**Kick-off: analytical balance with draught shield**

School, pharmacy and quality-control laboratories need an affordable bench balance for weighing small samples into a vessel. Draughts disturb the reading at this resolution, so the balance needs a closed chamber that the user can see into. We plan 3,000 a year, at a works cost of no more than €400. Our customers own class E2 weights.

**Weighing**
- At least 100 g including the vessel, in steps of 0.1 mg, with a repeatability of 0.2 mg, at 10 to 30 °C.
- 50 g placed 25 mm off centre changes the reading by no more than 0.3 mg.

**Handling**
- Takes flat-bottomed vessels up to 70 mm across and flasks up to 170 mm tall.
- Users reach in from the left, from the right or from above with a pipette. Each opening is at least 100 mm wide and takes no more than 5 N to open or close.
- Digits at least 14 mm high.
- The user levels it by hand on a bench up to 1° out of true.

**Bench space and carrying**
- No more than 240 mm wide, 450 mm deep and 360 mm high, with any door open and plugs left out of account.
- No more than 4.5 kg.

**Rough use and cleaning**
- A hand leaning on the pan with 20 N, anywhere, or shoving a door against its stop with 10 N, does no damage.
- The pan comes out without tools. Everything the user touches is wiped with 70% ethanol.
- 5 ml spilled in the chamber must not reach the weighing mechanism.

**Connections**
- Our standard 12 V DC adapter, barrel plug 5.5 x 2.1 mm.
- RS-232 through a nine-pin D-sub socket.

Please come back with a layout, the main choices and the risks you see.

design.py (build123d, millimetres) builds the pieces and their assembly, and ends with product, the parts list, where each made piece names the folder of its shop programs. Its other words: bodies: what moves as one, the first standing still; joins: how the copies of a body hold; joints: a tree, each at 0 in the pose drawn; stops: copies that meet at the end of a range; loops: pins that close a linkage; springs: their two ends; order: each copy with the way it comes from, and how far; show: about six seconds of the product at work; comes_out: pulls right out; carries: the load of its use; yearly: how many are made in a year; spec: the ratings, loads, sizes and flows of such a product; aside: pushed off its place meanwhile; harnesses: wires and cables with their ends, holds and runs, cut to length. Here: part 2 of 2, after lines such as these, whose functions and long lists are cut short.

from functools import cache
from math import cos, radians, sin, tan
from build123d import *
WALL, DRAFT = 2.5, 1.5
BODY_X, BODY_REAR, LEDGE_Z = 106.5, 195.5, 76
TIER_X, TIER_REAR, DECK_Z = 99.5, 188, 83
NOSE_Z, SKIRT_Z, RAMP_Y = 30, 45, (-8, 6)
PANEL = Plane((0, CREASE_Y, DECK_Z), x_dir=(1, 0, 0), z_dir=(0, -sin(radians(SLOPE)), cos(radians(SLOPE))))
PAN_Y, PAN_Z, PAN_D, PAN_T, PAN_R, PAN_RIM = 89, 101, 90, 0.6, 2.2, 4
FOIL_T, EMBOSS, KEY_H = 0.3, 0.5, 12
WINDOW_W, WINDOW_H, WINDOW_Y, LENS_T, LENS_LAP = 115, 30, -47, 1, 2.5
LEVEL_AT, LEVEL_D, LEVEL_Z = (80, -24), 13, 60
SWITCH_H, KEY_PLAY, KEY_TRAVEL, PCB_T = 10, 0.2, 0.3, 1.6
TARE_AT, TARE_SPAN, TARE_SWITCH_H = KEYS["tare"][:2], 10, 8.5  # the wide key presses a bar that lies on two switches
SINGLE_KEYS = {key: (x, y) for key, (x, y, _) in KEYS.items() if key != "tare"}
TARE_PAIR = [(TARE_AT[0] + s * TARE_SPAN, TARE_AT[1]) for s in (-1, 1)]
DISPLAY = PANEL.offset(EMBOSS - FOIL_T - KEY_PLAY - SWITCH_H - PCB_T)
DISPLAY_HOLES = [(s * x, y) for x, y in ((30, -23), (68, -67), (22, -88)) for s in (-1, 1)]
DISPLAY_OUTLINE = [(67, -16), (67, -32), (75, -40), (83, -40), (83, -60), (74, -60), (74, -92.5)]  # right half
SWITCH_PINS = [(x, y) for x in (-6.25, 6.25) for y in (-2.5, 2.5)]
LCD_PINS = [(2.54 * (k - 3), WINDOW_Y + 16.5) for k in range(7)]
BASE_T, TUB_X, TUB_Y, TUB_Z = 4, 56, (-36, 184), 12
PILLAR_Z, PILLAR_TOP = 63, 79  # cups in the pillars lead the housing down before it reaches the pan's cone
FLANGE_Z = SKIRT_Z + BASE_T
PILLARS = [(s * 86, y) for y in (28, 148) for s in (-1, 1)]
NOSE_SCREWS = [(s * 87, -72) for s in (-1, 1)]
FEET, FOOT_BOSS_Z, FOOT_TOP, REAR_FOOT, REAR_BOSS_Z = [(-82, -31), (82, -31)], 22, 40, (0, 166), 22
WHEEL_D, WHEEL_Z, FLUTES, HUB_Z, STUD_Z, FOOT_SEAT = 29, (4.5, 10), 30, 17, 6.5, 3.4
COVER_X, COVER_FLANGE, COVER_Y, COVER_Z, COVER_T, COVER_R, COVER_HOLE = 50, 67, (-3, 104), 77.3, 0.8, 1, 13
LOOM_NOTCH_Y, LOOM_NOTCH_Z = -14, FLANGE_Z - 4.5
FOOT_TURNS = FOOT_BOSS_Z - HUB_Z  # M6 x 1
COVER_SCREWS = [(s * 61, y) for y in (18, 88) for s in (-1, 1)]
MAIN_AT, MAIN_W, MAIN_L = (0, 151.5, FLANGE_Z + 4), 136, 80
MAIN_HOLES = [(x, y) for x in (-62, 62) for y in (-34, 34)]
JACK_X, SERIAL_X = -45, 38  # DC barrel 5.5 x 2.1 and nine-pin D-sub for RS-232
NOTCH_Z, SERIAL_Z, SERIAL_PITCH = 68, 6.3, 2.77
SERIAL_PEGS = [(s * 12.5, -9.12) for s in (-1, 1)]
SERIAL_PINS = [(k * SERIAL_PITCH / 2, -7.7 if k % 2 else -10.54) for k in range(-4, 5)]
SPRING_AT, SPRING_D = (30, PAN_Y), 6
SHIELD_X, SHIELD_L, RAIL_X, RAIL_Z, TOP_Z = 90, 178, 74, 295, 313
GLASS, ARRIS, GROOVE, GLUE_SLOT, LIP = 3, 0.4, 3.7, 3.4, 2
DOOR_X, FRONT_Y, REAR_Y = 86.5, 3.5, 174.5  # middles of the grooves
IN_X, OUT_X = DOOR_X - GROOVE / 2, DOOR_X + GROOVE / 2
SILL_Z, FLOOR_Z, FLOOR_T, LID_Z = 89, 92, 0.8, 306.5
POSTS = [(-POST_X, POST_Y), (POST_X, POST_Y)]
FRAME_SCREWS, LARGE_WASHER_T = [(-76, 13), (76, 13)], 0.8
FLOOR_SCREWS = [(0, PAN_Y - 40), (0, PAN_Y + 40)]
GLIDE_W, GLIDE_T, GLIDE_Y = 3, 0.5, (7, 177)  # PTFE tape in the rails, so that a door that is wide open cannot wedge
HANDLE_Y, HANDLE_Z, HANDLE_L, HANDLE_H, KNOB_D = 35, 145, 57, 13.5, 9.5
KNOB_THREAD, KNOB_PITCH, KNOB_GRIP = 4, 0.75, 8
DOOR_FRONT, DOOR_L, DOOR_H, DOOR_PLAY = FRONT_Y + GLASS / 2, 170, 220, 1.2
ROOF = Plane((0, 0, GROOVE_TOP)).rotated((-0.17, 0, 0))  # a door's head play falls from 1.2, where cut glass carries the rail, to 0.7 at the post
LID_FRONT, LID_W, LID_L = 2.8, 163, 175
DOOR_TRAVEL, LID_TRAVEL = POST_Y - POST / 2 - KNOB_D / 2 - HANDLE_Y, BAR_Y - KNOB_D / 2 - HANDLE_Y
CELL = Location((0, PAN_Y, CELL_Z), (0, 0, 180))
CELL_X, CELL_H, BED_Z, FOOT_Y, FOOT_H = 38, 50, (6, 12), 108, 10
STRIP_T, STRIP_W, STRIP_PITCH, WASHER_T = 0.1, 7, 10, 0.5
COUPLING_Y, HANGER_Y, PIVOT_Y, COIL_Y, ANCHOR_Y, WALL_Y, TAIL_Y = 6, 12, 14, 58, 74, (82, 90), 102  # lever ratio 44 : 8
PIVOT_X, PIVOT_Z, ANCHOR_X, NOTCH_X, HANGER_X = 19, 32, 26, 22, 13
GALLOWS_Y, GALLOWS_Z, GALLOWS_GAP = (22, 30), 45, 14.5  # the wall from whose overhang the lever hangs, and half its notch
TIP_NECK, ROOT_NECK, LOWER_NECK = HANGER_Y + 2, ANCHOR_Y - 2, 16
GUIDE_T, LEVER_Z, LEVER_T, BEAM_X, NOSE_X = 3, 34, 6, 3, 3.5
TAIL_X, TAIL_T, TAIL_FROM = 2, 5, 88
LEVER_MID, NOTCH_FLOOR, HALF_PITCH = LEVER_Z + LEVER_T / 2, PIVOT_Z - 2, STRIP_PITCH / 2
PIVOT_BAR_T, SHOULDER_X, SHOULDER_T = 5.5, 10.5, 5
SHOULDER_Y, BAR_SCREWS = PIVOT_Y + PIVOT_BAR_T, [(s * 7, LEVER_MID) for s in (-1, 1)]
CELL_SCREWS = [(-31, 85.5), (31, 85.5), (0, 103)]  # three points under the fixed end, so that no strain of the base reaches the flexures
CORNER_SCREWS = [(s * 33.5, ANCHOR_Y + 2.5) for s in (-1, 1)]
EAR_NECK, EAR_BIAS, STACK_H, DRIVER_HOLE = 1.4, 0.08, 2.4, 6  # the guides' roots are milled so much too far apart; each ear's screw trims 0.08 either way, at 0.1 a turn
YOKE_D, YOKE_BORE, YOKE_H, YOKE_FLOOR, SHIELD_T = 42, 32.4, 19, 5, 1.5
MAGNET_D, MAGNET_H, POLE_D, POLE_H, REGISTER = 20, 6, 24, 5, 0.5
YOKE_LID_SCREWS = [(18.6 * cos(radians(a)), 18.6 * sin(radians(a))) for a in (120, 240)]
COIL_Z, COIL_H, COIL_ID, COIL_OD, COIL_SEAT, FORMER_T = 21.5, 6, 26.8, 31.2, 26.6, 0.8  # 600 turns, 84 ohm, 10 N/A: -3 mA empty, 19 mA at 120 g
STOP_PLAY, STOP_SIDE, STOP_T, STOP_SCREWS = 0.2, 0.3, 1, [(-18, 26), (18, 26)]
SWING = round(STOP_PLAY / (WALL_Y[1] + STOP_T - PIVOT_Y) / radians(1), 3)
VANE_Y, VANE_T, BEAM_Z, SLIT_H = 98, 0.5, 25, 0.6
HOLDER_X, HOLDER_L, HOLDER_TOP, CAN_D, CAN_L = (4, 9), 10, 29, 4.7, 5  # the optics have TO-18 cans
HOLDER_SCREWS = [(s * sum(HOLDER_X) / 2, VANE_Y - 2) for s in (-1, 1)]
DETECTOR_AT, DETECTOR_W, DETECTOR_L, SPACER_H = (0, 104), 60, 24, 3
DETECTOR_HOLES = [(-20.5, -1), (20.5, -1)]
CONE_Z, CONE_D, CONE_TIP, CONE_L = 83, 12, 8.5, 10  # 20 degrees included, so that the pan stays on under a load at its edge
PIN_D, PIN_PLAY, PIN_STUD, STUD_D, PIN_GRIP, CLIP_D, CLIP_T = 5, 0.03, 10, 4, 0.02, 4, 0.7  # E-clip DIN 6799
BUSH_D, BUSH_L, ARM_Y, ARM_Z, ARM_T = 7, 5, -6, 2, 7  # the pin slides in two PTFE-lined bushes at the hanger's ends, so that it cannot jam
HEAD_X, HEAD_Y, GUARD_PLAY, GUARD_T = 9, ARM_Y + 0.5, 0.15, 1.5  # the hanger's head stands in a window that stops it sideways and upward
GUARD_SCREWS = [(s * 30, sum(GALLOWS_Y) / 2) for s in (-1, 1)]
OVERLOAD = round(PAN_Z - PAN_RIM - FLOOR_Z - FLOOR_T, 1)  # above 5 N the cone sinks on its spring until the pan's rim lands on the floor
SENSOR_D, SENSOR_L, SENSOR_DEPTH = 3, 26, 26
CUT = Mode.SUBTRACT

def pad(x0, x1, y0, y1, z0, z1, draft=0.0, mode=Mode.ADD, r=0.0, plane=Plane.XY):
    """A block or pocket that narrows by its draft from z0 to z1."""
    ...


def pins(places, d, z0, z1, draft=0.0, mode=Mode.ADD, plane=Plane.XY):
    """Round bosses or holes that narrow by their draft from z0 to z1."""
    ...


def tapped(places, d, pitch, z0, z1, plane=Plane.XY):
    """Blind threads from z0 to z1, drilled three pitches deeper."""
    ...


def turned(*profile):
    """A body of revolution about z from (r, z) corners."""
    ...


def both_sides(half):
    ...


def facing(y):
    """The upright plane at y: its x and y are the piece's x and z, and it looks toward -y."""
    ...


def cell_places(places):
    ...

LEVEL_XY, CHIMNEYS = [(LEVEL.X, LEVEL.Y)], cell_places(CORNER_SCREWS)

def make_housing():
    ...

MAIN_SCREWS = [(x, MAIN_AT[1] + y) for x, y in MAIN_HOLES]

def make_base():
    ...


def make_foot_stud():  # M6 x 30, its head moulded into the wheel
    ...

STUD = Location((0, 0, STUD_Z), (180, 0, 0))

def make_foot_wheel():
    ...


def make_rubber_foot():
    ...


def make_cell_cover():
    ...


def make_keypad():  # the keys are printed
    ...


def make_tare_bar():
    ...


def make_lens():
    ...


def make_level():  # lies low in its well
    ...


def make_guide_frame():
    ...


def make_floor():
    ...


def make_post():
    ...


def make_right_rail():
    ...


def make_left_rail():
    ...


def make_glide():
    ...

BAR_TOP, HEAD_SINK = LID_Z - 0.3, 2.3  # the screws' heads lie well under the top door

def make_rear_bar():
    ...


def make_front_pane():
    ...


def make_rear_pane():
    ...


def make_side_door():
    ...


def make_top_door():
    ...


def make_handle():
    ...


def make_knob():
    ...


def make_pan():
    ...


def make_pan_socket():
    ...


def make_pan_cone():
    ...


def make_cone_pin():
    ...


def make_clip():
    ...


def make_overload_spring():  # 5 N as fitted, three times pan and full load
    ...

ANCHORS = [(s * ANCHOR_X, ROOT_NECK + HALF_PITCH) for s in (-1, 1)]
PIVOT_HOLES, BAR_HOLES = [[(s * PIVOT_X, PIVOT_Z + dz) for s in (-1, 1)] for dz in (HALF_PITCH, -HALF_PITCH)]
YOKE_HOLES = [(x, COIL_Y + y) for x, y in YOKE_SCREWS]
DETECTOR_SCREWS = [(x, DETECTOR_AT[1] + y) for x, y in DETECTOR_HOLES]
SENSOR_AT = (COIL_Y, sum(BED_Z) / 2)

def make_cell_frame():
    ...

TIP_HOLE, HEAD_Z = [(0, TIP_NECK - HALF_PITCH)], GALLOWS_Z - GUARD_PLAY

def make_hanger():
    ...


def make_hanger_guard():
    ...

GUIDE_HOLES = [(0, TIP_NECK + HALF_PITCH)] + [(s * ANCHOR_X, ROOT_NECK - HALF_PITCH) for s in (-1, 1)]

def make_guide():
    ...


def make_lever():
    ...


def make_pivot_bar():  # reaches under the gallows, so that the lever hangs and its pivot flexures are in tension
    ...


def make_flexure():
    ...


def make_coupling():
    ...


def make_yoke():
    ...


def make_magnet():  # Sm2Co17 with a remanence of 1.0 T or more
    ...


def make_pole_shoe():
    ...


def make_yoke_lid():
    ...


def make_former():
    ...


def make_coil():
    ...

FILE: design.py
def make_limit_plate():
    x, z = STOP_SCREWS[1]
    with BuildPart() as plate:
        with BuildSketch() as plan:
            Polygon(*both_sides([(x + 4, z - 4), (x + 4, z + 4), (7, LEVER_MID), (7, LEVER_MID + 6)]), align=None)
            fillet(plan.vertices(), 1.5)
            with Locations((0, LEVER_MID)):
                RectangleRounded(2 * (TAIL_X + STOP_SIDE), TAIL_T + 2 * STOP_PLAY, 0.2, mode=CUT)
        extrude(amount=STOP_T, dir=(0, 0, 1))
        pins(STOP_SCREWS, 3.4, 0, STOP_T, mode=CUT)
    return plate.part


def make_vane():
    with BuildPart() as vane:
        pad(-4, 4, BEAM_Z - 4, LEVER_Z + LEVER_T + 0.5, 0, VANE_T, r=1)
        pad(-1.5, 1.5, BEAM_Z - SLIT_H / 2, BEAM_Z + SLIT_H / 2, 0, VANE_T, mode=CUT)
        pins([(0, LEVER_MID)], 2.9, 0, VANE_T, mode=CUT)
    return vane.part


HOLDER_SECTION = both_sides([(HOLDER_X[1], FOOT_H), (HOLDER_X[1], HOLDER_TOP), (HOLDER_X[0], HOLDER_TOP), (HOLDER_X[0], BEAM_Z - 7)])


def make_optics_holder():  # of the frame's alloy, so that the null does not move with warmth or damp
    with BuildPart() as holder:
        with BuildSketch(facing(VANE_Y)):
            Polygon(*HOLDER_SECTION, align=None)
        extrude(amount=HOLDER_L / 2, both=True)
        pins([(VANE_Y, BEAM_Z)], CAN_D + 0.05, -HOLDER_X[1], HOLDER_X[1], mode=CUT, plane=Plane.YZ)
        tapped(HOLDER_SCREWS, 2.5, 0.45, FOOT_H, FOOT_H + 7)
    return holder.part


def make_can():  # TO-18
    return turned((0, 0.4), (2.7, 0.4), (2.7, 0), (CAN_D / 2, 0), (CAN_D / 2, -CAN_L), (0, -CAN_L))


def board(outline, holes):
    with BuildPart() as pcb:
        with BuildSketch() as plan:
            Polygon(*outline, align=None)
            fillet(plan.vertices(), 1.5)
        extrude(amount=PCB_T, dir=(0, 0, 1))
        for places, d in holes:
            pins(places, d, 0, PCB_T, mode=CUT)
    return pcb.part


def oblong(w, length):
    return both_sides([(w / 2, -length / 2), (w / 2, length / 2)])


def make_main_board():
    pegs, legs = [[(SERIAL_X + x, MAIN_L / 2 + y) for x, y in places] for places in (SERIAL_PEGS, SERIAL_PINS)]
    return board(oblong(MAIN_W, MAIN_L), [(MAIN_HOLES + pegs, 3.2), (legs, 1)])


def make_display_board():
    legs = [(x + u, y + v) for x, y in [*SINGLE_KEYS.values(), *TARE_PAIR] for u, v in SWITCH_PINS]
    return board(both_sides(DISPLAY_OUTLINE), [(DISPLAY_HOLES, 2.7), (legs, 1.3), (LCD_PINS, 1)])


def make_detector_board():
    x, y, bay = DETECTOR_W / 2, DETECTOR_L / 2, HOLDER_X[1] + 2
    return board(both_sides([(bay, 0.5), (bay, -y), (x, -y), (x, y)]), [(DETECTOR_HOLES, 2.7)])


def make_serial_socket():  # D-sub 9, female
    mouth, posts = facing(0), [(x, SERIAL_Z) for x, _ in SERIAL_PEGS]
    with BuildPart() as socket:
        pad(-15.4, 15.4, -12.3, 0, 0, 12.5)
        with BuildSketch(mouth) as shell:
            with Locations((0, SERIAL_Z)):
                Trapezoid(17, 7.9, 80, rotation=180)
            fillet(shell.vertices(), 2.4)
        extrude(amount=-6.2)
        pins(posts, 5, 0, -4.8, plane=mouth)
        pins(posts, 2.3, 0, -4.8, mode=CUT, plane=mouth)
        pins([(x, SERIAL_Z + (1.42 if y < -9 else -1.42)) for x, y in SERIAL_PINS], 1.1, -1, -6.2, mode=CUT, plane=mouth)
        pins(SERIAL_PEGS, 3, 0, -3.2)
        pins(SERIAL_PINS, 0.6, 0, -3.2)
    return socket.part


def make_lcd():
    with BuildPart() as lcd:
        pad(-61, 61, WINDOW_Y - 18, WINDOW_Y + 18, 0, 6.8)
        pins(LCD_PINS, 0.7, 0, -3)
    return lcd.part


def make_switch():
    with BuildPart() as body:
        pad(-6, 6, -6, 6, 0, 3.5)
        pins([(0, 0)], 7, 2.2, 3.5, mode=CUT)
        pins(SWITCH_PINS, 0.9, 1.3, -3.5)
    return body.part


def make_switch_button(height):
    return turned((0, 2.7), (3.4, 2.7), (3.4, height), (0, height))


def make_temperature_sensor():
    return turned((0, 0), (SENSOR_D / 2, 0), (SENSOR_D / 2, -SENSOR_L), (0, -SENSOR_L))


def make_earth_spring():  # leads charge from the floor to the cell's cover
    return make_ring(SPRING_D - 0.8, SPRING_D, FLOOR_Z - COVER_Z)


def make_ring(bore, outside, height):
    return turned((bore / 2, 0), (outside / 2, 0), (outside / 2, height), (bore / 2, height))


def make_screw(d, length, point=False):
    """Pan head with a cross recess."""
    head, high = {2.2: (4.2, 1.8), 2.5: (5, 2.1), 2.9: (5.5, 2.4), 3: (5.6, 2.4), 3.5: (6.6, 2.9), 4: (8, 3.1)}[d]
    tip = [(0.1 * d, -length), (d / 2, 0.8 * d - length)] if point else [(0.38 * d, -length), (d / 2, 0.12 * d - length)]
    with BuildPart() as screw:
        add(turned((0, -length), *tip, (d / 2, 0), (head / 2, 0), (head / 2, high / 2), (0.3 * head, high), (0, high)))
        for a, b in ((0.25 * head, 0.3), (0.3, 0.25 * head)):
            pad(-a, a, -b, b, high, high / 2, mode=CUT)
    return screw.part


def make_button_screw():
    return turned((0, -12), (1.15, -12), (1.5, -11.65), (1.5, 0), (2.85, 0), (2.6, 0.65), (1.15, 1.65), (1, 0.6), (0, 0.6))


def at(places, z, down=False, plane=Plane.XY):
    """Places at height z of a plane; down: turned over, for a screw that goes in from behind."""
    return [plane.offset(z) * Location((x, y, 0), (180 * down, 0, 0)) for x, y in places]


def side(x):
    """The upright plane at x, for a side door."""
    return Plane((x, DOOR_FRONT + DOOR_L / 2, SILL_Z), x_dir=(0, 1, 0), z_dir=(1, 0, 0)).location


def guide_flexures(z, down):
    return at([(0, TIP_NECK), (-ANCHOR_X, ROOT_NECK), (ANCHOR_X, ROOT_NECK)], z, down)


FLEXURES = [*guide_flexures(CELL_H, False), *guide_flexures(0, True), *at([(-PIVOT_X, PIVOT_Z), (PIVOT_X, PIVOT_Z)], 0, plane=facing(PIVOT_Y))]
CLAMPS = [*at(TIP_HOLE + GUIDE_HOLES + ANCHORS, CELL_H + STRIP_T), *at(TIP_HOLE + GUIDE_HOLES + ANCHORS, -STRIP_T, True),
          *at(PIVOT_HOLES + BAR_HOLES, STRIP_T, plane=facing(PIVOT_Y)),
          *at([(0, LOWER_NECK - HALF_PITCH), (0, LEVER_MID)], STRIP_T, plane=facing(COUPLING_Y))]
YOKE = CELL * Pos(0, COIL_Y, BED_Z[1])
DETECTOR = CELL * Pos(*DETECTOR_AT, FOOT_H + SPACER_H)
EMITTER, RECEIVER = [CELL * Plane((s * HOLDER_X[1], VANE_Y, BEAM_Z), z_dir=(s, 0, 0)).location for s in (-1, 1)]
GLIDES = [*at([(-DOOR_X, 0), (DOOR_X, 0)], -GLIDE_T, plane=ROOF), *[Location((s * (IN_X - LIP), 0, LID_Z + 1.7), (0, -s * 90, 0)) for s in (-1, 1)]]
HANDLES = [Plane((s * (DOOR_X + GLASS / 2), HANDLE_Y, HANDLE_Z), x_dir=(0, 0, 1), z_dir=(s, 0, 0)).location for s in (-1, 1)] + [Pos(0, HANDLE_Y, LID_Z + GLASS)]
SWITCHES, TARE_SWITCHES = at(SINGLE_KEYS.values(), PCB_T, plane=DISPLAY), at(TARE_PAIR, PCB_T, plane=DISPLAY)
TARE_BAR = DISPLAY.offset(PCB_T + TARE_SWITCH_H) * Pos(TARE_AT)

if __name__ == "__main__":
    door, handle, knob, post, guide, flexure = make_side_door(), make_handle(), make_knob(), make_post(), make_guide(), make_flexure()
    wheel, stud, switch, button, short_button = make_foot_wheel(), make_foot_stud(), make_switch(), make_switch_button(SWITCH_H), make_switch_button(TARE_SWITCH_H)
    washer, spacer, top_screw, top_washer = make_ring(2.7, 6, WASHER_T), make_ring(2.7, 5, SPACER_H), make_button_screw(), make_ring(3.2, 7, WASHER_T)
    stack, large_washer, bush, can, glide = make_ring(3.2, 6, STACK_H), make_ring(3.2, 9, LARGE_WASHER_T), make_ring(PIN_D, BUSH_D, BUSH_L), make_can(), make_glide()
    m25x4, m25x5, m25x10, m25x16 = [make_screw(2.5, length) for length in (4, 5, 10, 16)]
    m3x4, m3x6, m3x10, m3x16, m4x12, m4x16 = *[make_screw(3, length) for length in (4, 6, 10, 16)], make_screw(4, 12), make_screw(4, 16)
    fine_tapping, short_tapping, long_tapping, case_screw = [make_screw(*size, True) for size in ((2.2, 9.5), (2.9, 9.5), (2.9, 13), (3.5, 16))]
    assembly = Compound(children=[
        Location() * make_base(),  # Base-1
        Location() * make_housing(),  # Housing-1
        *[place * wheel for place in at(FEET, 0)],  # Foot wheel
        *[place * STUD * stud for place in at(FEET, 0)],  # Foot stud
        Pos(*REAR_FOOT, TUB_Z) * make_rubber_foot(),  # Rubber foot-1
        PANEL.offset(-FOIL_T).location * make_keypad(),  # Keypad-1
        PANEL.offset(-FOIL_T - LENS_T) * Pos(0, WINDOW_Y) * make_lens(),  # Display window-1
        Pos(*LEVEL_XY[0], LEVEL_Z) * make_level(),  # Bubble level-1
        DISPLAY.location * make_display_board(),  # Display board-1
        DISPLAY.offset(PCB_T).location * make_lcd(),  # Backlit LCD-1
        *[place * switch for place in SWITCHES],  # Key switch
        *[place * button for place in SWITCHES],  # Key button
        *[place * switch for place in TARE_SWITCHES],  # Tare switch
        *[place * short_button for place in TARE_SWITCHES],  # Tare button
        TARE_BAR * make_tare_bar(),  # Tare bar-1
        Pos(MAIN_AT) * make_main_board(),  # Main board-1
        Pos(MAIN_AT) * Pos(SERIAL_X, MAIN_L / 2, PCB_T) * make_serial_socket(),  # Serial socket-1
        Location() * make_cell_cover(),  # Cell cover-1
        Pos(*SPRING_AT, COVER_Z) * make_earth_spring(),  # Earth spring-1
        Location() * make_guide_frame(),  # Guide frame-1
        Pos(0, 0, FLOOR_Z) * make_floor(),  # Chamber floor-1
        *[place * post for place in at(POSTS, SILL_Z)],  # Post
        Location() * make_left_rail(),  # Left rail-1
        Location() * make_right_rail(),  # Right rail-1
        Location() * make_rear_bar(),  # Rear bar-1
        *[place * glide for place in GLIDES],  # Glide tape
        facing(FRONT_Y + GLASS / 2) * Pos(0, SILL_Z) * make_front_pane(),  # Front pane-1
        facing(REAR_Y + GLASS / 2) * Pos(0, SILL_Z) * make_rear_pane(),  # Rear pane-1
        *[side(s * DOOR_X - GLASS / 2) * door for s in (-1, 1)],  # Side door
        Pos(0, LID_FRONT, LID_Z) * make_top_door(),  # Top door-1
        *[place * handle for place in HANDLES],  # Handle
        *[place * Pos(0, 0, -GLASS) * knob for place in HANDLES],  # Handle knob
        Pos(0, PAN_Y, PAN_Z) * make_pan(),  # Pan-1
        Pos(0, PAN_Y, CONE_Z) * make_pan_socket(),  # Pan socket-1
        Pos(0, PAN_Y, CONE_Z) * make_pan_cone(),  # Pan cone-1
        CELL * make_cone_pin(),  # Cone pin-1
        CELL * Pos(0, 0, ARM_Z - CLIP_T) * make_clip(),  # Pin clip-1
        *[CELL * Pos(0, 0, z) * bush for z in (CELL_H - BUSH_L, ARM_Z)],  # Pin bush
        CELL * Pos(0, 0, CELL_H) * make_overload_spring(),  # Overload spring-1
        CELL * make_cell_frame(),  # Cell frame-1
        CELL * make_hanger(),  # Hanger-1
        CELL * Pos(0, 0, GALLOWS_Z) * make_hanger_guard(),  # Hanger guard-1
        *[CELL * Pos(0, 0, z) * guide for z in (CELL_H - GUIDE_T, 0)],  # Parallel guide
        CELL * Pos(0, 0, LEVER_Z) * make_lever(),  # Lever-1
        CELL * facing(SHOULDER_Y).location * make_pivot_bar(),  # Pivot bar-1
        *[CELL * place * flexure for place in FLEXURES],  # Flexure
        CELL * facing(COUPLING_Y).location * make_coupling(),  # Coupling flexure-1
        YOKE * make_yoke(),  # Yoke-1
        YOKE * Pos(0, 0, YOKE_FLOOR - REGISTER) * make_magnet(),  # Magnet-1
        YOKE * Pos(0, 0, YOKE_FLOOR + MAGNET_H - 2 * REGISTER) * make_pole_shoe(),  # Pole shoe-1
        YOKE * Pos(0, 0, YOKE_H) * make_yoke_lid(),  # Yoke lid-1
        CELL * Pos(0, COIL_Y, COIL_Z) * make_former(),  # Coil former-1
        CELL * Pos(0, COIL_Y, COIL_Z) * make_coil(),  # Coil-1
        CELL * facing(WALL_Y[1] + STOP_T).location * make_limit_plate(),  # Limit plate-1
        CELL * (Plane.YZ.offset(TAIL_X) * Pos(VANE_Y, 0)) * make_vane(),  # Slit vane-1
        DETECTOR * make_detector_board(),  # Detector board-1
        CELL * make_optics_holder(),  # Optics holder-1
        EMITTER * can,  # Infrared LED-1
        RECEIVER * can,
        CELL * (Plane.YZ.offset(CELL_X) * Pos(SENSOR_AT)) * make_temperature_sensor(),  # Temperature sensor-1
        *[CELL * place * spacer for place in at(DETECTOR_SCREWS, FOOT_H)],  # Spacer
        *[CELL * place * washer for place in CLAMPS],  # Flexure washer
        *[CELL * place * Pos(0, 0, WASHER_T) * m25x4 for place in CLAMPS],  # Flexure screw
        *[YOKE * place * m25x5 for place in at(YOKE_LID_SCREWS, YOKE_H + SHIELD_T)],  # Lid screw
        *[CELL * place * m25x5 for place in at(STOP_SCREWS, -STOP_T, True, facing(WALL_Y[1]))],  # Stop screw
        *[CELL * place * m25x5 for place in at(GUARD_SCREWS, GALLOWS_Z + GUARD_T)],  # Guard screw
        *[CELL * place * m25x10 for place in at(BAR_SCREWS, -SHOULDER_T, True, facing(SHOULDER_Y))],  # Bar screw
        *[CELL * place * m25x16 for place in at(HOLDER_SCREWS, 0, True)],  # Holder screw
        CELL * (Plane.YZ.offset(TAIL_X + VANE_T) * Pos(VANE_Y, LEVER_MID)) * m25x4,  # Vane screw-1
        CELL * Pos(0, COIL_Y, LEVER_Z + LEVER_T) * m25x10,  # Coil screw-1
        *[DETECTOR * place * m25x10 for place in at(DETECTOR_HOLES, PCB_T)],  # Detector screw
        *[CELL * place * stack for place in at(CORNER_SCREWS, CELL_H)],  # Disc spring stack
        *[CELL * place * m25x16 for place in at(CORNER_SCREWS, CELL_H + STACK_H)],  # Corner-load screw
        *[CELL * place * large_washer for place in at(YOKE_HOLES, BED_Z[0], True)],  # Yoke washer
        *[CELL * place * m3x10 for place in at(YOKE_HOLES, BED_Z[0] - LARGE_WASHER_T, True)],  # Yoke screw
        *[place * m4x16 for place in at(cell_places(CELL_SCREWS), TUB_Z, True)],  # Cell screw
        at([REAR_FOOT], TUB_Z - FOOT_SEAT, True)[0] * m4x12,  # Foot screw-1
        *[place * m3x4 for place in at(COVER_SCREWS, FLANGE_Z + COVER_T)],  # Cover screw
        *[place * m3x6 for place in at(MAIN_SCREWS, MAIN_AT[2] + PCB_T)],  # Board screw
        *[place * fine_tapping for place in at(DISPLAY_HOLES, 0, True, DISPLAY)],  # Display screw
        *[place * short_tapping for place in at(FLOOR_SCREWS, FLOOR_Z + FLOOR_T)],  # Floor screw
        *[place * long_tapping for place in at(FRAME_SCREWS, SILL_Z)],  # Frame screw
        *[place * case_screw for place in at(PILLARS, PILLAR_Z - BASE_T, True) + at(NOSE_SCREWS, NOSE_Z, True)],  # Case screw
        *[place * large_washer for place in at(POSTS, DECK_Z - WALL, True)],  # Post washer
        *[place * m3x16 for place in at(POSTS, DECK_Z - WALL - LARGE_WASHER_T, True)],  # Post screw
        *[place * top_washer for place in at(POSTS, BAR_TOP - HEAD_SINK)],  # Rail washer
        *[place * top_screw for place in at(POSTS, BAR_TOP - HEAD_SINK + WASHER_T)],  # Rail screw
    ])


def made(name, material, finish, **more):
    return {name: {"folder": name.lower().replace(" ", "_"), "material": material, "finish": finish, **more}}


def bought(name, sold_as, material, finish, grams):
    return {name: {"bought": sold_as, "material": material, "finish": finish, "grams": grams}}


def copies(name, *numbers):
    return [f"{name}-{k}" for k in numbers]


def every(name, count):
    return copies(name, *range(1, count + 1))


def thread(male, d, pitch, z0, z1):
    return [{"male": male, "d": d, "pitch": pitch, "from": [0, 0, z0], "to": [0, 0, z1]}]


def cell(x, y, z):
    return list((CELL * Pos(x, y, z)).position)


def put(names, way=None, travel=30):
    return {"put": names if isinstance(names, list) else [names], **({"from": list(way), "travel": travel} if way else {})}


def clamp(way, *numbers):
    return [put(copies("Flexure washer", *numbers), way), put(copies("Flexure screw", *numbers), way)]


def flexing(name, on, moves, y, z, strip, swing, **more):
    return {"name": name, "type": "hinge", "on": on, "moves": moves, "at": cell(0, y, z), "axis": [1, 0, 0], "range": [-swing, swing], "flexes": strip, **more}


def door_joint(name, x, z, travel):
    return {"name": name, "type": "slide", "on": "frame", "moves": name, "at": [x, HANDLE_Y, z], "axis": [0, 1, 0], "range": [0, travel]}


UP, DOWN, REAR, FRONT, LEFT, RIGHT = (0, 0, 1), (0, 0, -1), (0, 1, 0), (0, -1, 0), (-1, 0, 0), (1, 0, 0)
OUT, IN = PANEL.z_dir, -PANEL.z_dir
WHITE, STEEL, ALU, ALU_SHEET, PANE = "white plastic", "stainless steel 304", "aluminium 6061-T6", "aluminium 5052-H32", "soda-lime glass"
SWITCH, TARE_SWITCH = "tactile switch 12 x 12 x 10, through-hole, 1.6 N", "tactile switch 12 x 12 x 8.5, through-hole, 1 N"
LARGE_WASHER = "large or penny washer ISO7093 M3, 9 x 0.8, zinc steel"
SCREWS = {"ISO7045 M2.5x4": ["Flexure screw", "Vane screw"], "ISO7045 M2.5x5": ["Lid screw", "Stop screw", "Guard screw"], "ISO7045 M2.5x10": ["Bar screw", "Detector screw"],
          "ISO7045 M2.5x16": ["Corner-load screw", "Holder screw"], "ISO7045 M3x4": ["Cover screw"], "ISO7045 M3x6": ["Board screw"], "ISO7045 M3x10": ["Yoke screw"],
          "ISO7045 M3x16": ["Post screw"], "ISO7380 M3x12": ["Rail screw"], "ISO7045 M4x12": ["Foot screw"], "ISO7045 M4x16": ["Cell screw"], "ISO4017 M6x30": ["Foot stud"],
          "TAPPING 2.2x9.5": ["Display screw"], "TAPPING 2.9x9.5": ["Floor screw"], "TAPPING 2.9x13": ["Frame screw"], "TAPPING 3.5x16": ["Case screw"],
          "ISO7089 M2.5": ["Flexure washer"], "ISO7089 M3": ["Rail washer"], "DIN6799 4": ["Pin clip"]}


DISPLAY_NETS = ["GND", "+5V", "DATA", "WR", "CS", "LIGHT", "COL3", "COL2", "COL1", "ROW_B", "ROW_A"]
CELL_NETS = ["GND", "+5V", "+2V5", "POS", "COIL_A", "COIL_B", "TEMP_A", "TEMP_B"]
COLOURS = ["black", "red", "orange", "yellow", "green", "blue", "violet", "grey", "white", "brown", "pink"]
LOOM_X, LOOM_Z = 72, FLANGE_Z + 2  # the looms lie on the base, beside the cell's cover


def clamped(*numbers):
    return copies("Flexure washer", *numbers) + copies("Flexure screw", *numbers)


def slide_act(name, joint, handle, rubs, travel, shut, wide, closing=False):
    """A door slides on its own weight, and drags harder once its middle hangs out behind the shield."""
    curve = [[0, 0], [0.5, 1.3 * shut], [3, shut], [SHIELD_L / 2, shut], [travel, wide]]
    if closing:
        curve = [[travel, 0], [travel - 0.5, 1.3 * wide], [SHIELD_L / 2, shut], [0, shut]]
    return {"act": name, "joint": joint, "from": curve[0][0], "to": curve[-1][0], "grip": f"Handle-{handle}", "hold": "Base-1", "by": [rubs],
            "at": list((HANDLES[handle - 1] * Pos(0, 0, HANDLE_H / 2)).position), "curve": curve, "source": "worked"}


def wires(nets, size, amps):
    return [[net, f"a.{k}", f"b.{k}", f"{size} {colour}", amps] for k, (net, colour) in enumerate(zip(nets, COLOURS), 1)]


def loom(name, plug, board, nets, x, lengths, *way):
    """A taped lead from the main board, along the base, to a board in the console."""
    return {"name": name, "after": "Board screw-4", "ends": {"a": {"board": "Main board-1", "ref": plug}, "b": {"board": board, "ref": "J1"}},
            "holds": {hold: {"by": "tape", "on": "Base-1", "at": [x, y, LOOM_Z], "along": FRONT} for hold, y in (("rear", 100), ("front", 45))},
            "runs": [["a", lengths[0], "rear", lengths[1], "front", lengths[2], *way, "b"]], "wires": wires(nets, "AWG28", 0.05)}


def leads(name, part, start, out, pads, nets, size, *run, **glued):
    """A part's own wires, glued down on their way and soldered into the detector board."""
    return {"name": name, "after": "Vane screw-1",
            "ends": {"a": {"on": part, "by": "lead", "at": start, "out": out, "row": REAR, "pitch": 1}, "b": {"board": "Detector board-1", "ref": pads}},
            "holds": {hold: {"by": "glue", "on": on, "at": place, "along": way} for hold, (on, place, way) in glued.items()},
            "runs": [["a", *run, "b"]], "wires": wires(nets, size, 0.02)}


product = {
    "name": "Analytical balance 120 g x 0.1 mg with draft shield",
    "yearly": 3000,
    "pieces": {
        **made("Base", "aluminium A380", "light grey paint"),
        **made("Housing", "ABS", WHITE), **made("Guide frame", "ABS", WHITE), **made("Foot wheel", "ABS", WHITE),
        **made("Left rail", "ABS", WHITE), **made("Right rail", "ABS", WHITE), **made("Rear bar", "ABS", WHITE),
        **made("Handle", "ABS", WHITE, threads=thread(False, KNOB_THREAD, KNOB_PITCH, 0, KNOB_GRIP + 1)),
        **made("Handle knob", "ABS", WHITE, threads=thread(True, KNOB_THREAD, KNOB_PITCH, GLASS - 0.6, GLASS + KNOB_GRIP)),
        **made("Post", "aluminium 6063-T6", "white paint"),
        **made("Front pane", PANE, "clear"), **made("Rear pane", PANE, "clear"), **made("Side door", PANE, "clear"), **made("Top door", PANE, "clear"),
        **made("Keypad", "PC", "#4b4d52 plastic", flexible=True), **made("Tare bar", "ABS", WHITE), **made("Display window", "PC", "clear"),
        **made("Chamber floor", STEEL, "stainless steel"), **made("Pan", STEEL, "polished stainless steel"),
        **made("Pan socket", ALU, "aluminium"), **made("Pan cone", "brass C360", "brass"), **made("Overload spring", STEEL, "stainless steel"),
        **made("Cone pin", "stainless steel 303", "stainless steel"), **made("Hanger guard", STEEL, "stainless steel"),
        **made("Cell frame", ALU, "aluminium"), **made("Hanger", ALU, "aluminium"), **made("Optics holder", ALU, "aluminium"),
        **made("Parallel guide", ALU_SHEET, "aluminium"), **made("Lever", ALU, "aluminium"), **made("Pivot bar", ALU, "aluminium"),
        **made("Flexure", "beryllium copper", "copper", flexible=True), **made("Coupling flexure", "beryllium copper", "copper", flexible=True),
        **made("Yoke", "free-cutting steel 11SMnPb30", "nickel"), **made("Pole shoe", "free-cutting steel 11SMnPb30", "nickel"),
        **made("Yoke lid", "steel DC01", "nickel"), **made("Magnet", "magnet SmCo", "dark grey metal"),
        **made("Coil former", ALU, "aluminium"), **made("Coil", "copper winding", "copper"),
        **made("Limit plate", STEEL, "stainless steel"), **made("Slit vane", ALU_SHEET, "aluminium"),
        **made("Cell cover", "galvanised steel DX51D", "zinc steel"), **made("Earth spring", STEEL, "stainless steel"),
        **made("Main board", "FR4", "green"), **made("Display board", "FR4", "green"), **made("Detector board", "FR4", "green"),
        **bought("Backlit LCD", "segment LCD module 122 x 36, 16 mm digits, serial driver, blue LED backlight 5 V 0.2 W", "glass", "#8db8f5 plastic", 45),
        **bought("Key switch", SWITCH, "pa6", "black plastic", 0.9), **bought("Key button", SWITCH, "pom", "grey plastic", 0.3),
        **bought("Tare switch", TARE_SWITCH, "pa6", "black plastic", 0.9), **bought("Tare button", TARE_SWITCH, "pom", "grey plastic", 0.3),
        **bought("Infrared LED", "infrared LED 880 nm 1.4 V 20 mA 0.03 W, TO-18 can, with leads", "steel", "nickel", 0.3),
        **bought("Split photodiode", "two-element silicon photodiode, common cathode, TO-18 can, with leads", "steel", "nickel", 0.3),
        **bought("Pin bush", "wrapped composite bush 5 x 7 x 5", "mild steel strip with sintered bronze and PTFE lining", "tin-plated steel", 0.71),
        **bought("Glide tape", "self-adhesive PTFE glide tape 3 x 0.5, etched on its back, 170 long", "PTFE slideway liner", WHITE, 0.55),
        **bought("Temperature sensor", "NTC probe 10 kohm, 3 x 26, with leads", "stainless steel", "stainless steel", 1),
        **bought("Serial socket", "D-sub 9 socket, right-angle, with 4-40 posts", "pbt", "black plastic", 9),
        **bought("Bubble level", "circular spirit level 12.7 x 7", "acrylic", "#c9d6b0 plastic", 1),
        **bought("Rubber foot", "rubber foot 20 x 12, screw hole M4, 9 kg", "rubber", "black rubber", 4),
        **bought("Disc spring stack", "six disc springs 6 x 3.2 x 0.3 in series, 56 N as fitted", "spring steel", "blackened steel", 0.3),
        **bought("Post washer", LARGE_WASHER, "mild steel", "zinc steel", 0.35), **bought("Yoke washer", LARGE_WASHER, "mild steel", "zinc steel", 0.35),
        **bought("Spacer", "round spacer M2.5 x 3, bore 2.7, outside 5, nylon", "pa6", WHITE, 0.1),
        **{name: {"bought": size, "material": STEEL, "finish": "stainless steel"} for size, names in SCREWS.items() for name in names},
        "Coil screw": {"bought": "ISO7045 M2.5x10", "material": "brass", "finish": "brass"},  # it hangs in the magnet's field, where even A2 would be pulled
    },

    "bodies": {
        "frame": ["Base-1"],
        "lever": ["Lever-1", "Pivot bar-1", *every("Bar screw", 2), "Coil former-1", "Coil-1", "Coil screw-1", "Slit vane-1", "Vane screw-1", *clamped(15, 16, 18)],
        "coupling": ["Coupling flexure-1"],
        "hanger": ["Hanger-1", *every("Pin bush", 2), *copies("Flexure", 1, 4), *clamped(1, 7, 17)],
        "cone": ["Pan cone-1", "Cone pin-1", "Pin clip-1"],
        "upper guide": ["Parallel guide-1", *clamped(2, 3, 4)],
        "lower guide": ["Parallel guide-2", *clamped(8, 9, 10)],
        "pan": ["Pan-1", "Pan socket-1"],
        "left door": ["Side door-1", "Handle-1", "Handle knob-1"],
        "right door": ["Side door-2", "Handle-2", "Handle knob-2"],
        "top door": ["Top door-1", "Handle-3", "Handle knob-3"],
        "left foot": ["Foot wheel-1", "Foot stud-1"],
        "right foot": ["Foot wheel-2", "Foot stud-2"],
        **{f"{key} button": [f"Key button-{k}"] for k, key in enumerate(SINGLE_KEYS, 1)},
        "tare button": [*every("Tare button", 2), "Tare bar-1"],  # the bar can also rock
    },
    "joins": [
        ["Foot wheel-1", "Foot stud-1", "overmould"], ["Foot wheel-2", "Foot stud-2", "overmould"],
        *[[name, "Housing-1", "glue"] for name in ("Keypad-1", "Display window-1", "Bubble level-1")], ["Keypad-1", "Display window-1", "glue"],
        *[["Front pane-1", name, "glue"] for name in ("Guide frame-1", "Left rail-1", "Right rail-1")], ["Rear pane-1", "Guide frame-1", "glue"],
        *[[f"Handle-{k}", name, "glue"] for k, name in enumerate(("Side door-1", "Side door-2", "Top door-1"), 1)],
        ["Pan-1", "Pan socket-1", "glue"],  # conductive, so that the pan holds no charge
        ["Magnet-1", "Yoke-1", "glue"], ["Pole shoe-1", "Magnet-1", "glue"], ["Coil-1", "Coil former-1", "glue"], ["Temperature sensor-1", "Cell frame-1", "glue"],
        ["Pan cone-1", "Cone pin-1", "press"], *[[name, "Hanger-1", "press"] for name in every("Pin bush", 2)], ["Earth spring-1", "Housing-1", "press"],
        *[[f"Glide tape-{k}", name, "glue"] for k, name in enumerate(2 * ["Left rail-1", "Right rail-1"], 1)], *[["Tare bar-1", name, "rests"] for name in every("Tare button", 2)],
        ["Infrared LED-1", "Optics holder-1", "glue"], ["Split photodiode-1", "Optics holder-1", "glue"], ["Serial socket-1", "Main board-1", "solder"],
        *[[name, "Display board-1", "solder"] for name in ["Backlit LCD-1", *every("Key switch", 5), *every("Tare switch", 2)]], ["Backlit LCD-1", "Display board-1", "glue"],
    ],
    "joints": [
        flexing("lever", "frame", "lever", PIVOT_Y, PIVOT_Z, "Flexure-7", SWING, holds_by="load"),  # the coil's force holds it at null against the load
        flexing("coupling", "lever", "coupling", COUPLING_Y, PIVOT_Z, "Coupling flexure-1", 2 * SWING),
        flexing("upper guide", "frame", "upper guide", ROOT_NECK, CELL_H, "Flexure-2", SWING),
        flexing("lower guide", "frame", "lower guide", ROOT_NECK, 0, "Flexure-5", SWING),
        flexing("hanger", "upper guide", "hanger", TIP_NECK, CELL_H, "Flexure-1", SWING),
        {"name": "overload", "type": "slide", "on": "hanger", "moves": "cone", "at": [0, PAN_Y, CONE_Z], "axis": DOWN, "range": [0, OVERLOAD]},
        {"name": "pan", "type": "slide", "on": "cone", "moves": "pan", "at": [0, PAN_Y, CONE_Z], "axis": UP, "range": [0, 15], "comes_out": True},  # it only rests on the cone, and may turn on it
        door_joint("left door", -DOOR_X, HANDLE_Z, DOOR_TRAVEL), door_joint("right door", DOOR_X, HANDLE_Z, DOOR_TRAVEL), door_joint("top door", 0, LID_Z, LID_TRAVEL),
        *[{"name": name, "type": "screw", "on": "frame", "moves": name, "at": [*place, FOOT_BOSS_Z], "axis": UP, "pitch": 1,
           "range": [-15 * 360, FOOT_TURNS * 360], "comes_out": True} for name, place in zip(("left foot", "right foot"), FEET)],
        *[{"name": f"{key} button", "type": "slide", "on": "frame", "moves": f"{key} button", "at": list(place.position), "axis": list(IN),
           "range": [0, KEY_TRAVEL]} for key, place in zip([*SINGLE_KEYS, "tare"], [*SWITCHES, TARE_BAR])],
    ],
    "loops": [  # these pivots are the waists of flexures, not pins
              {"between": ["hanger", "lower guide"], "at": cell(0, TIP_NECK, 0), "axis": RIGHT},
              {"between": ["coupling", "hanger"], "at": cell(0, COUPLING_Y, LOWER_NECK), "axis": RIGHT}],
    "stops": [
        *[{"joint": "lever", "at": s * SWING, "between": ["Lever-1", "Limit plate-1"]} for s in (-1, 1)],
        *[{"joint": name, "at": 0, "between": [f"Side door-{k}", "Front pane-1"]} for k, name in ((1, "left door"), (2, "right door"))],
        *[{"joint": name, "at": DOOR_TRAVEL, "between": [f"Handle knob-{k}", f"Post-{k}"]} for k, name in ((1, "left door"), (2, "right door"))],
        {"joint": "overload", "at": 0, "between": ["Pin clip-1", "Hanger-1"]},
        {"joint": "overload", "at": OVERLOAD, "between": ["Pan-1", "Chamber floor-1"]},
        *[{"joint": name, "at": FOOT_TURNS * 360, "between": [f"Foot wheel-{k}", "Base-1"]} for k, name in ((1, "left foot"), (2, "right foot"))],
        {"joint": "top door", "at": 0, "between": ["Top door-1", "Right rail-1"]},
        {"joint": "top door", "at": LID_TRAVEL, "between": ["Handle knob-3", "Rear bar-1"]},
    ],
    "springs": [{"copy": "Earth spring-1", "from": ["frame", [*SPRING_AT, COVER_Z]], "to": ["frame", [*SPRING_AT, FLOOR_Z]]},
                {"copy": "Overload spring-1", "from": ["hanger", cell(0, 0, CELL_H)], "to": ["cone", [0, PAN_Y, CONE_Z]]}],
    "harnesses": [
        # The coil's wires cross from lever to frame along the pivot's axis, where their spring has no arm; their slack bows away from the flexure
        leads("Coil leads", "Coil-1", cell(COIL_OD / 2 - 1, COIL_Y, COIL_Z + COIL_H), UP, "J2", ["COIL_A", "COIL_B"], "AWG36",
              30, cell(12, 57, 37), "beam", 34, cell(12.3, 28, 37), "bar", 22, cell(PIVOT_X + 5, PIVOT_Y + 4, PIVOT_Z), "gallows", 80, cell(CELL_X + 3, 20, 31), "side", 38, cell(35, 106, 27),
              beam=("Lever-1", cell(BEAM_X + 0.8, 42, LEVER_MID), REAR), bar=("Pivot bar-1", cell(SHOULDER_X + 3, PIVOT_Y + 1.2, PIVOT_Z - 1.2), LEFT),
              gallows=("Cell frame-1", cell(CELL_X - 4, PIVOT_Y + 1.2, PIVOT_Z + 1.2), LEFT), side=("Cell frame-1", cell(CELL_X + 0.8, 86, 28), FRONT)),
        leads("Sensor leads", "Temperature sensor-1", cell(CELL_X, *SENSOR_AT), LEFT, "J3", ["TEMP_A", "TEMP_B"], "AWG30",
              37, cell(CELL_X + 6, 66, 15), "side", 42, cell(28, 102, 24), side=("Cell frame-1", cell(CELL_X + 1, 86, 22), FRONT)),
        leads("Emitter leads", "Infrared LED-1", cell(-HOLDER_X[1] - 0.4, VANE_Y, BEAM_Z), RIGHT, "J4", ["LED_A", "GND"], "AWG30", 15),
        leads("Receiver leads", "Split photodiode-1", cell(HOLDER_X[1] + 0.4, VANE_Y, BEAM_Z), LEFT, "J5", ["UPPER", "+5V", "LOWER"], "AWG30", 16),
        loom("Cell loom", "J5", "Detector board-1", CELL_NETS, LOOM_X, (55, 60, 120), [72, -6, LOOM_Z - 2], [62, LOOM_NOTCH_Y, LOOM_NOTCH_Z + 2], [44, LOOM_NOTCH_Y, LOOM_NOTCH_Z + 2]),
        loom("Display loom", "J3", "Display board-1", DISPLAY_NETS, -LOOM_X, (60, 60, 190), [-76, 5, LOOM_Z + 2], [-94, -22, 45], [-93, -56, 39], [-78, -64, 38], [-72, -50, 44]),
    ],
    "carries": [{"on": ["Pan-1"], "newtons": 1.2}],
    "order": [  # a jig holds lever, hanger and guides until the cell's last screw is tight
        put("Base-1"), put("Rubber foot-1", DOWN), put("Foot screw-1", DOWN),
        *[step for k in (1, 2) for step in ({"group": f"foot {k}", "steps": [put(f"Foot stud-{k}"), put(f"Foot wheel-{k}", DOWN)]}, put(f"@foot {k}", DOWN))],
        {"group": "cell", "steps": [
            put("Cell frame-1"), put("Temperature sensor-1", LEFT),
            {"group": "magnet", "steps": [put("Yoke-1"), put("Magnet-1", UP), put("Pole shoe-1", UP)]}, put("@magnet", UP, 50),
            {"group": "lever", "steps": [put("Coil former-1"), put("Coil-1", UP), put("Lever-1", UP), put("Coil screw-1", UP)]}, put("@lever", UP, 40),
            put("Pivot bar-1", REAR), put(every("Bar screw", 2), FRONT, 90), put(copies("Flexure", 7, 8), REAR), *clamp(REAR, 13, 14, 15, 16),
            put(every("Yoke washer", 2), DOWN), put(every("Yoke screw", 2), DOWN), put("Yoke lid-1", RIGHT, 70), put(every("Lid screw", 2), UP),
            {"group": "hanger", "steps": [put("Hanger-1"), put("Pin bush-1", UP), put("Pin bush-2", DOWN)]}, put("@hanger", REAR),
            put("Hanger guard-1", UP), put(every("Guard screw", 2), UP), put("Coupling flexure-1", REAR), *clamp(REAR, 17, 18),
            put("Parallel guide-1", UP), put(copies("Flexure", 1, 2, 3), UP), *clamp(UP, *range(1, 7)),
            put("Parallel guide-2", DOWN), put(copies("Flexure", 4, 5, 6), DOWN), *clamp(DOWN, *range(7, 13)),
            put(every("Disc spring stack", 2), UP), put(every("Corner-load screw", 2), UP),
            {"group": "cone", "steps": [put("Cone pin-1"), put("Pan cone-1", UP)]}, put("Overload spring-1", UP), put("@cone", UP, 70), put("Pin clip-1", REAR),
            put("Limit plate-1", FRONT), put(every("Stop screw", 2), FRONT),
            {"group": "optics", "steps": [put("Optics holder-1"), put("Infrared LED-1", RIGHT), put("Split photodiode-1", LEFT)]}, put("@optics", FRONT), put(every("Holder screw", 2), DOWN),
            put(every("Spacer", 2), UP, 50), put("Detector board-1", FRONT), put(every("Detector screw", 2), UP, 50), put("Slit vane-1", UP), put("Vane screw-1", LEFT, 50)]},
        put("@cell", UP, 70), put(every("Cell screw", 3), DOWN),
        {"group": "main", "steps": [put("Main board-1"), put("Serial socket-1", UP)]},
        put("@main", UP), put(every("Board screw", 4), UP), put("Cell cover-1", UP, 60), put(every("Cover screw", 4), UP),
        {"group": "top", "steps": [
            put("Housing-1"),
            {"group": "display", "steps": [put("Display board-1"), put(every("Key switch", 5) + every("Key button", 5), OUT),
                                           put(every("Tare switch", 2) + every("Tare button", 2), OUT), put("Backlit LCD-1", OUT)]},
            put("@display", IN, 60), put(every("Display screw", 6), IN, 60), put("Tare bar-1", OUT), put("Display window-1", UP), put("Bubble level-1", UP), put("Keypad-1", UP),
            put("Guide frame-1", UP), put(every("Frame screw", 2), UP), put(every("Post", 2), UP), put(every("Post washer", 2), DOWN, 70), put(every("Post screw", 2), DOWN, 70)]},
        put("@top", UP, 80), put(every("Case screw", 6), DOWN, 70),
        put("Earth spring-1", UP), put("Chamber floor-1", UP, 220), put(every("Floor screw", 2), UP),
        {"group": "pan", "steps": [put("Pan-1"), put("Pan socket-1", DOWN)]}, put("@pan", UP),
        put(["Front pane-1", "Rear pane-1"], UP),
        *[step for k, rail in ((1, "Left rail"), (2, "Right rail")) for step in (
            {"group": rail, "steps": [put(f"{rail}-1"), put(f"Glide tape-{k}", DOWN)]}, put(f"@{rail}", UP))],
        put("Rear bar-1", UP), put(every("Rail washer", 2), UP), put(every("Rail screw", 2), UP), put("Glide tape-3", RIGHT), put("Glide tape-4", LEFT),
        put(every("Side door", 2), REAR, 190), put("Handle-1", LEFT), put("Handle-2", RIGHT),
        *[{"put": [f"Handle knob-{k}"], "path": [[30 * s, 0, 0], [0, 0, 190]]} for k, s in ((1, 1), (2, -1))],
        put("Top door-1", REAR, 190), put("Handle-3", UP),
        {"put": ["Handle knob-3"], "path": [[0, 0, -40], [-130, 0, 0]], "aside": {name: [0, 100, 0] for name in ("Side door-1", "Handle-1", "Handle knob-1")}},
    ],
    "spec": {
        "size": [212, 304, 323], "grams": 3850, "mates": [["Main board-1", "DC barrel 5.5 x 2.1"], ["Serial socket-1", "D-sub 9"]],
        "volts": 12, "watts": 1.5, "range_c": [10, 30], "wetted": ["Pan-1", "Chamber floor-1"], "meets": ["water", "ethanol"],
        "loads": [{"on": "Pan-1", "newtons": 1.2, "way": DOWN, "at": [PAN_D / 3, PAN_Y, PAN_Z]}],
        "acts": [
            {"act": "lift", "mate": "bench", "grip": "Base-1", "at": [BODY_X - 10, 60, SKIRT_Z], "by": ["weight"], "curve": [[0, 0], [1, 38], [100, 38]], "source": "worked"},
            {"act": "level", "joint": "left foot", "from": 0, "to": -720, "grip": "Foot wheel-1", "at": [FEET[0][0] - WHEEL_D / 2, FEET[0][1], 7], "hold": "Base-1",
             "by": [["Foot stud-1", "Base-1"], "weight on the bench"], "curve": [[0, 0], [-5, 30], [-20, 24], [-720, 24]], "source": "worked"},
            {"act": "plug in", "mate": "DC barrel 5.5 x 2.1", "at": [JACK_X, BODY_REAR - 1, 61], "hold": "Base-1", "by": ["contact spring of the bought socket"],
             "curve": [[0, 0], [3, 8], [8.5, 6], [9, 12]], "source": "worked"},
            {"act": "key press", "joint": "tare button", "from": 0, "to": KEY_TRAVEL, "grip": "Tare bar-1", "at": list((TARE_BAR * Pos(0, 0, SWITCH_H - TARE_SWITCH_H)).position),
             "hold": "Base-1", "by": ["snap domes of the two bought switches", "foil"], "curve": [[0, 1], [0.15, 4.9], [0.25, 4], [KEY_TRAVEL, 5.5]],
             "source": "worked"},  # the finger pushes the foil, which takes up its play and then pushes the bar
            slide_act("open right door", "right door", 2, ["Side door-2", "Guide frame-1"], DOOR_TRAVEL, 0.9, 2),
            {"act": "set vessel on pan", "mate": "beaker 100 ml", "at": [0, PAN_Y, PAN_Z], "hold": "Pan-1", "by": ["weight", "servo current in the coil"],
             "curve": [[0, -0.5], [19.9, -0.5], [20, 0]], "source": "worked"},
            slide_act("open left door", "left door", 1, ["Side door-1", "Guide frame-1"], DOOR_TRAVEL, 0.9, 2),
            slide_act("open top door", "top door", 3, ["Top door-1", "Right rail-1"], LID_TRAVEL, 0.7, 1.7),
            {"act": "lift pan off", "joint": "pan", "from": 0, "to": 15, "grip": "Pan-1", "at": [PAN_D / 2 - 0.5, PAN_Y, PAN_Z - 2], "hold": "Base-1",
             "by": ["weight"], "curve": [[0, 0], [0.2, 0.42], [15, 0.42]], "source": "worked"},
            slide_act("close right door", "right door", 2, ["Side door-2", "Guide frame-1"], DOOR_TRAVEL, 0.9, 2.5, True),
        ],
    },
    "show": [
             {"move": {"on button": KEY_TRAVEL}, "seconds": 0.2}, {"move": {"on button": 0}, "seconds": 0.2}, {"light": True, "seconds": 0.6},
             {"move": {"right door": 110, "top door": 110}, "seconds": 1.5}, {"move": {"left door": 110, "lever": -SWING}, "seconds": 1.2},
             {"move": {"lever": 0}, "seconds": 0.5}, {"move": {"right door": 0, "left door": 0, "top door": 0}, "seconds": 1.8}],
}
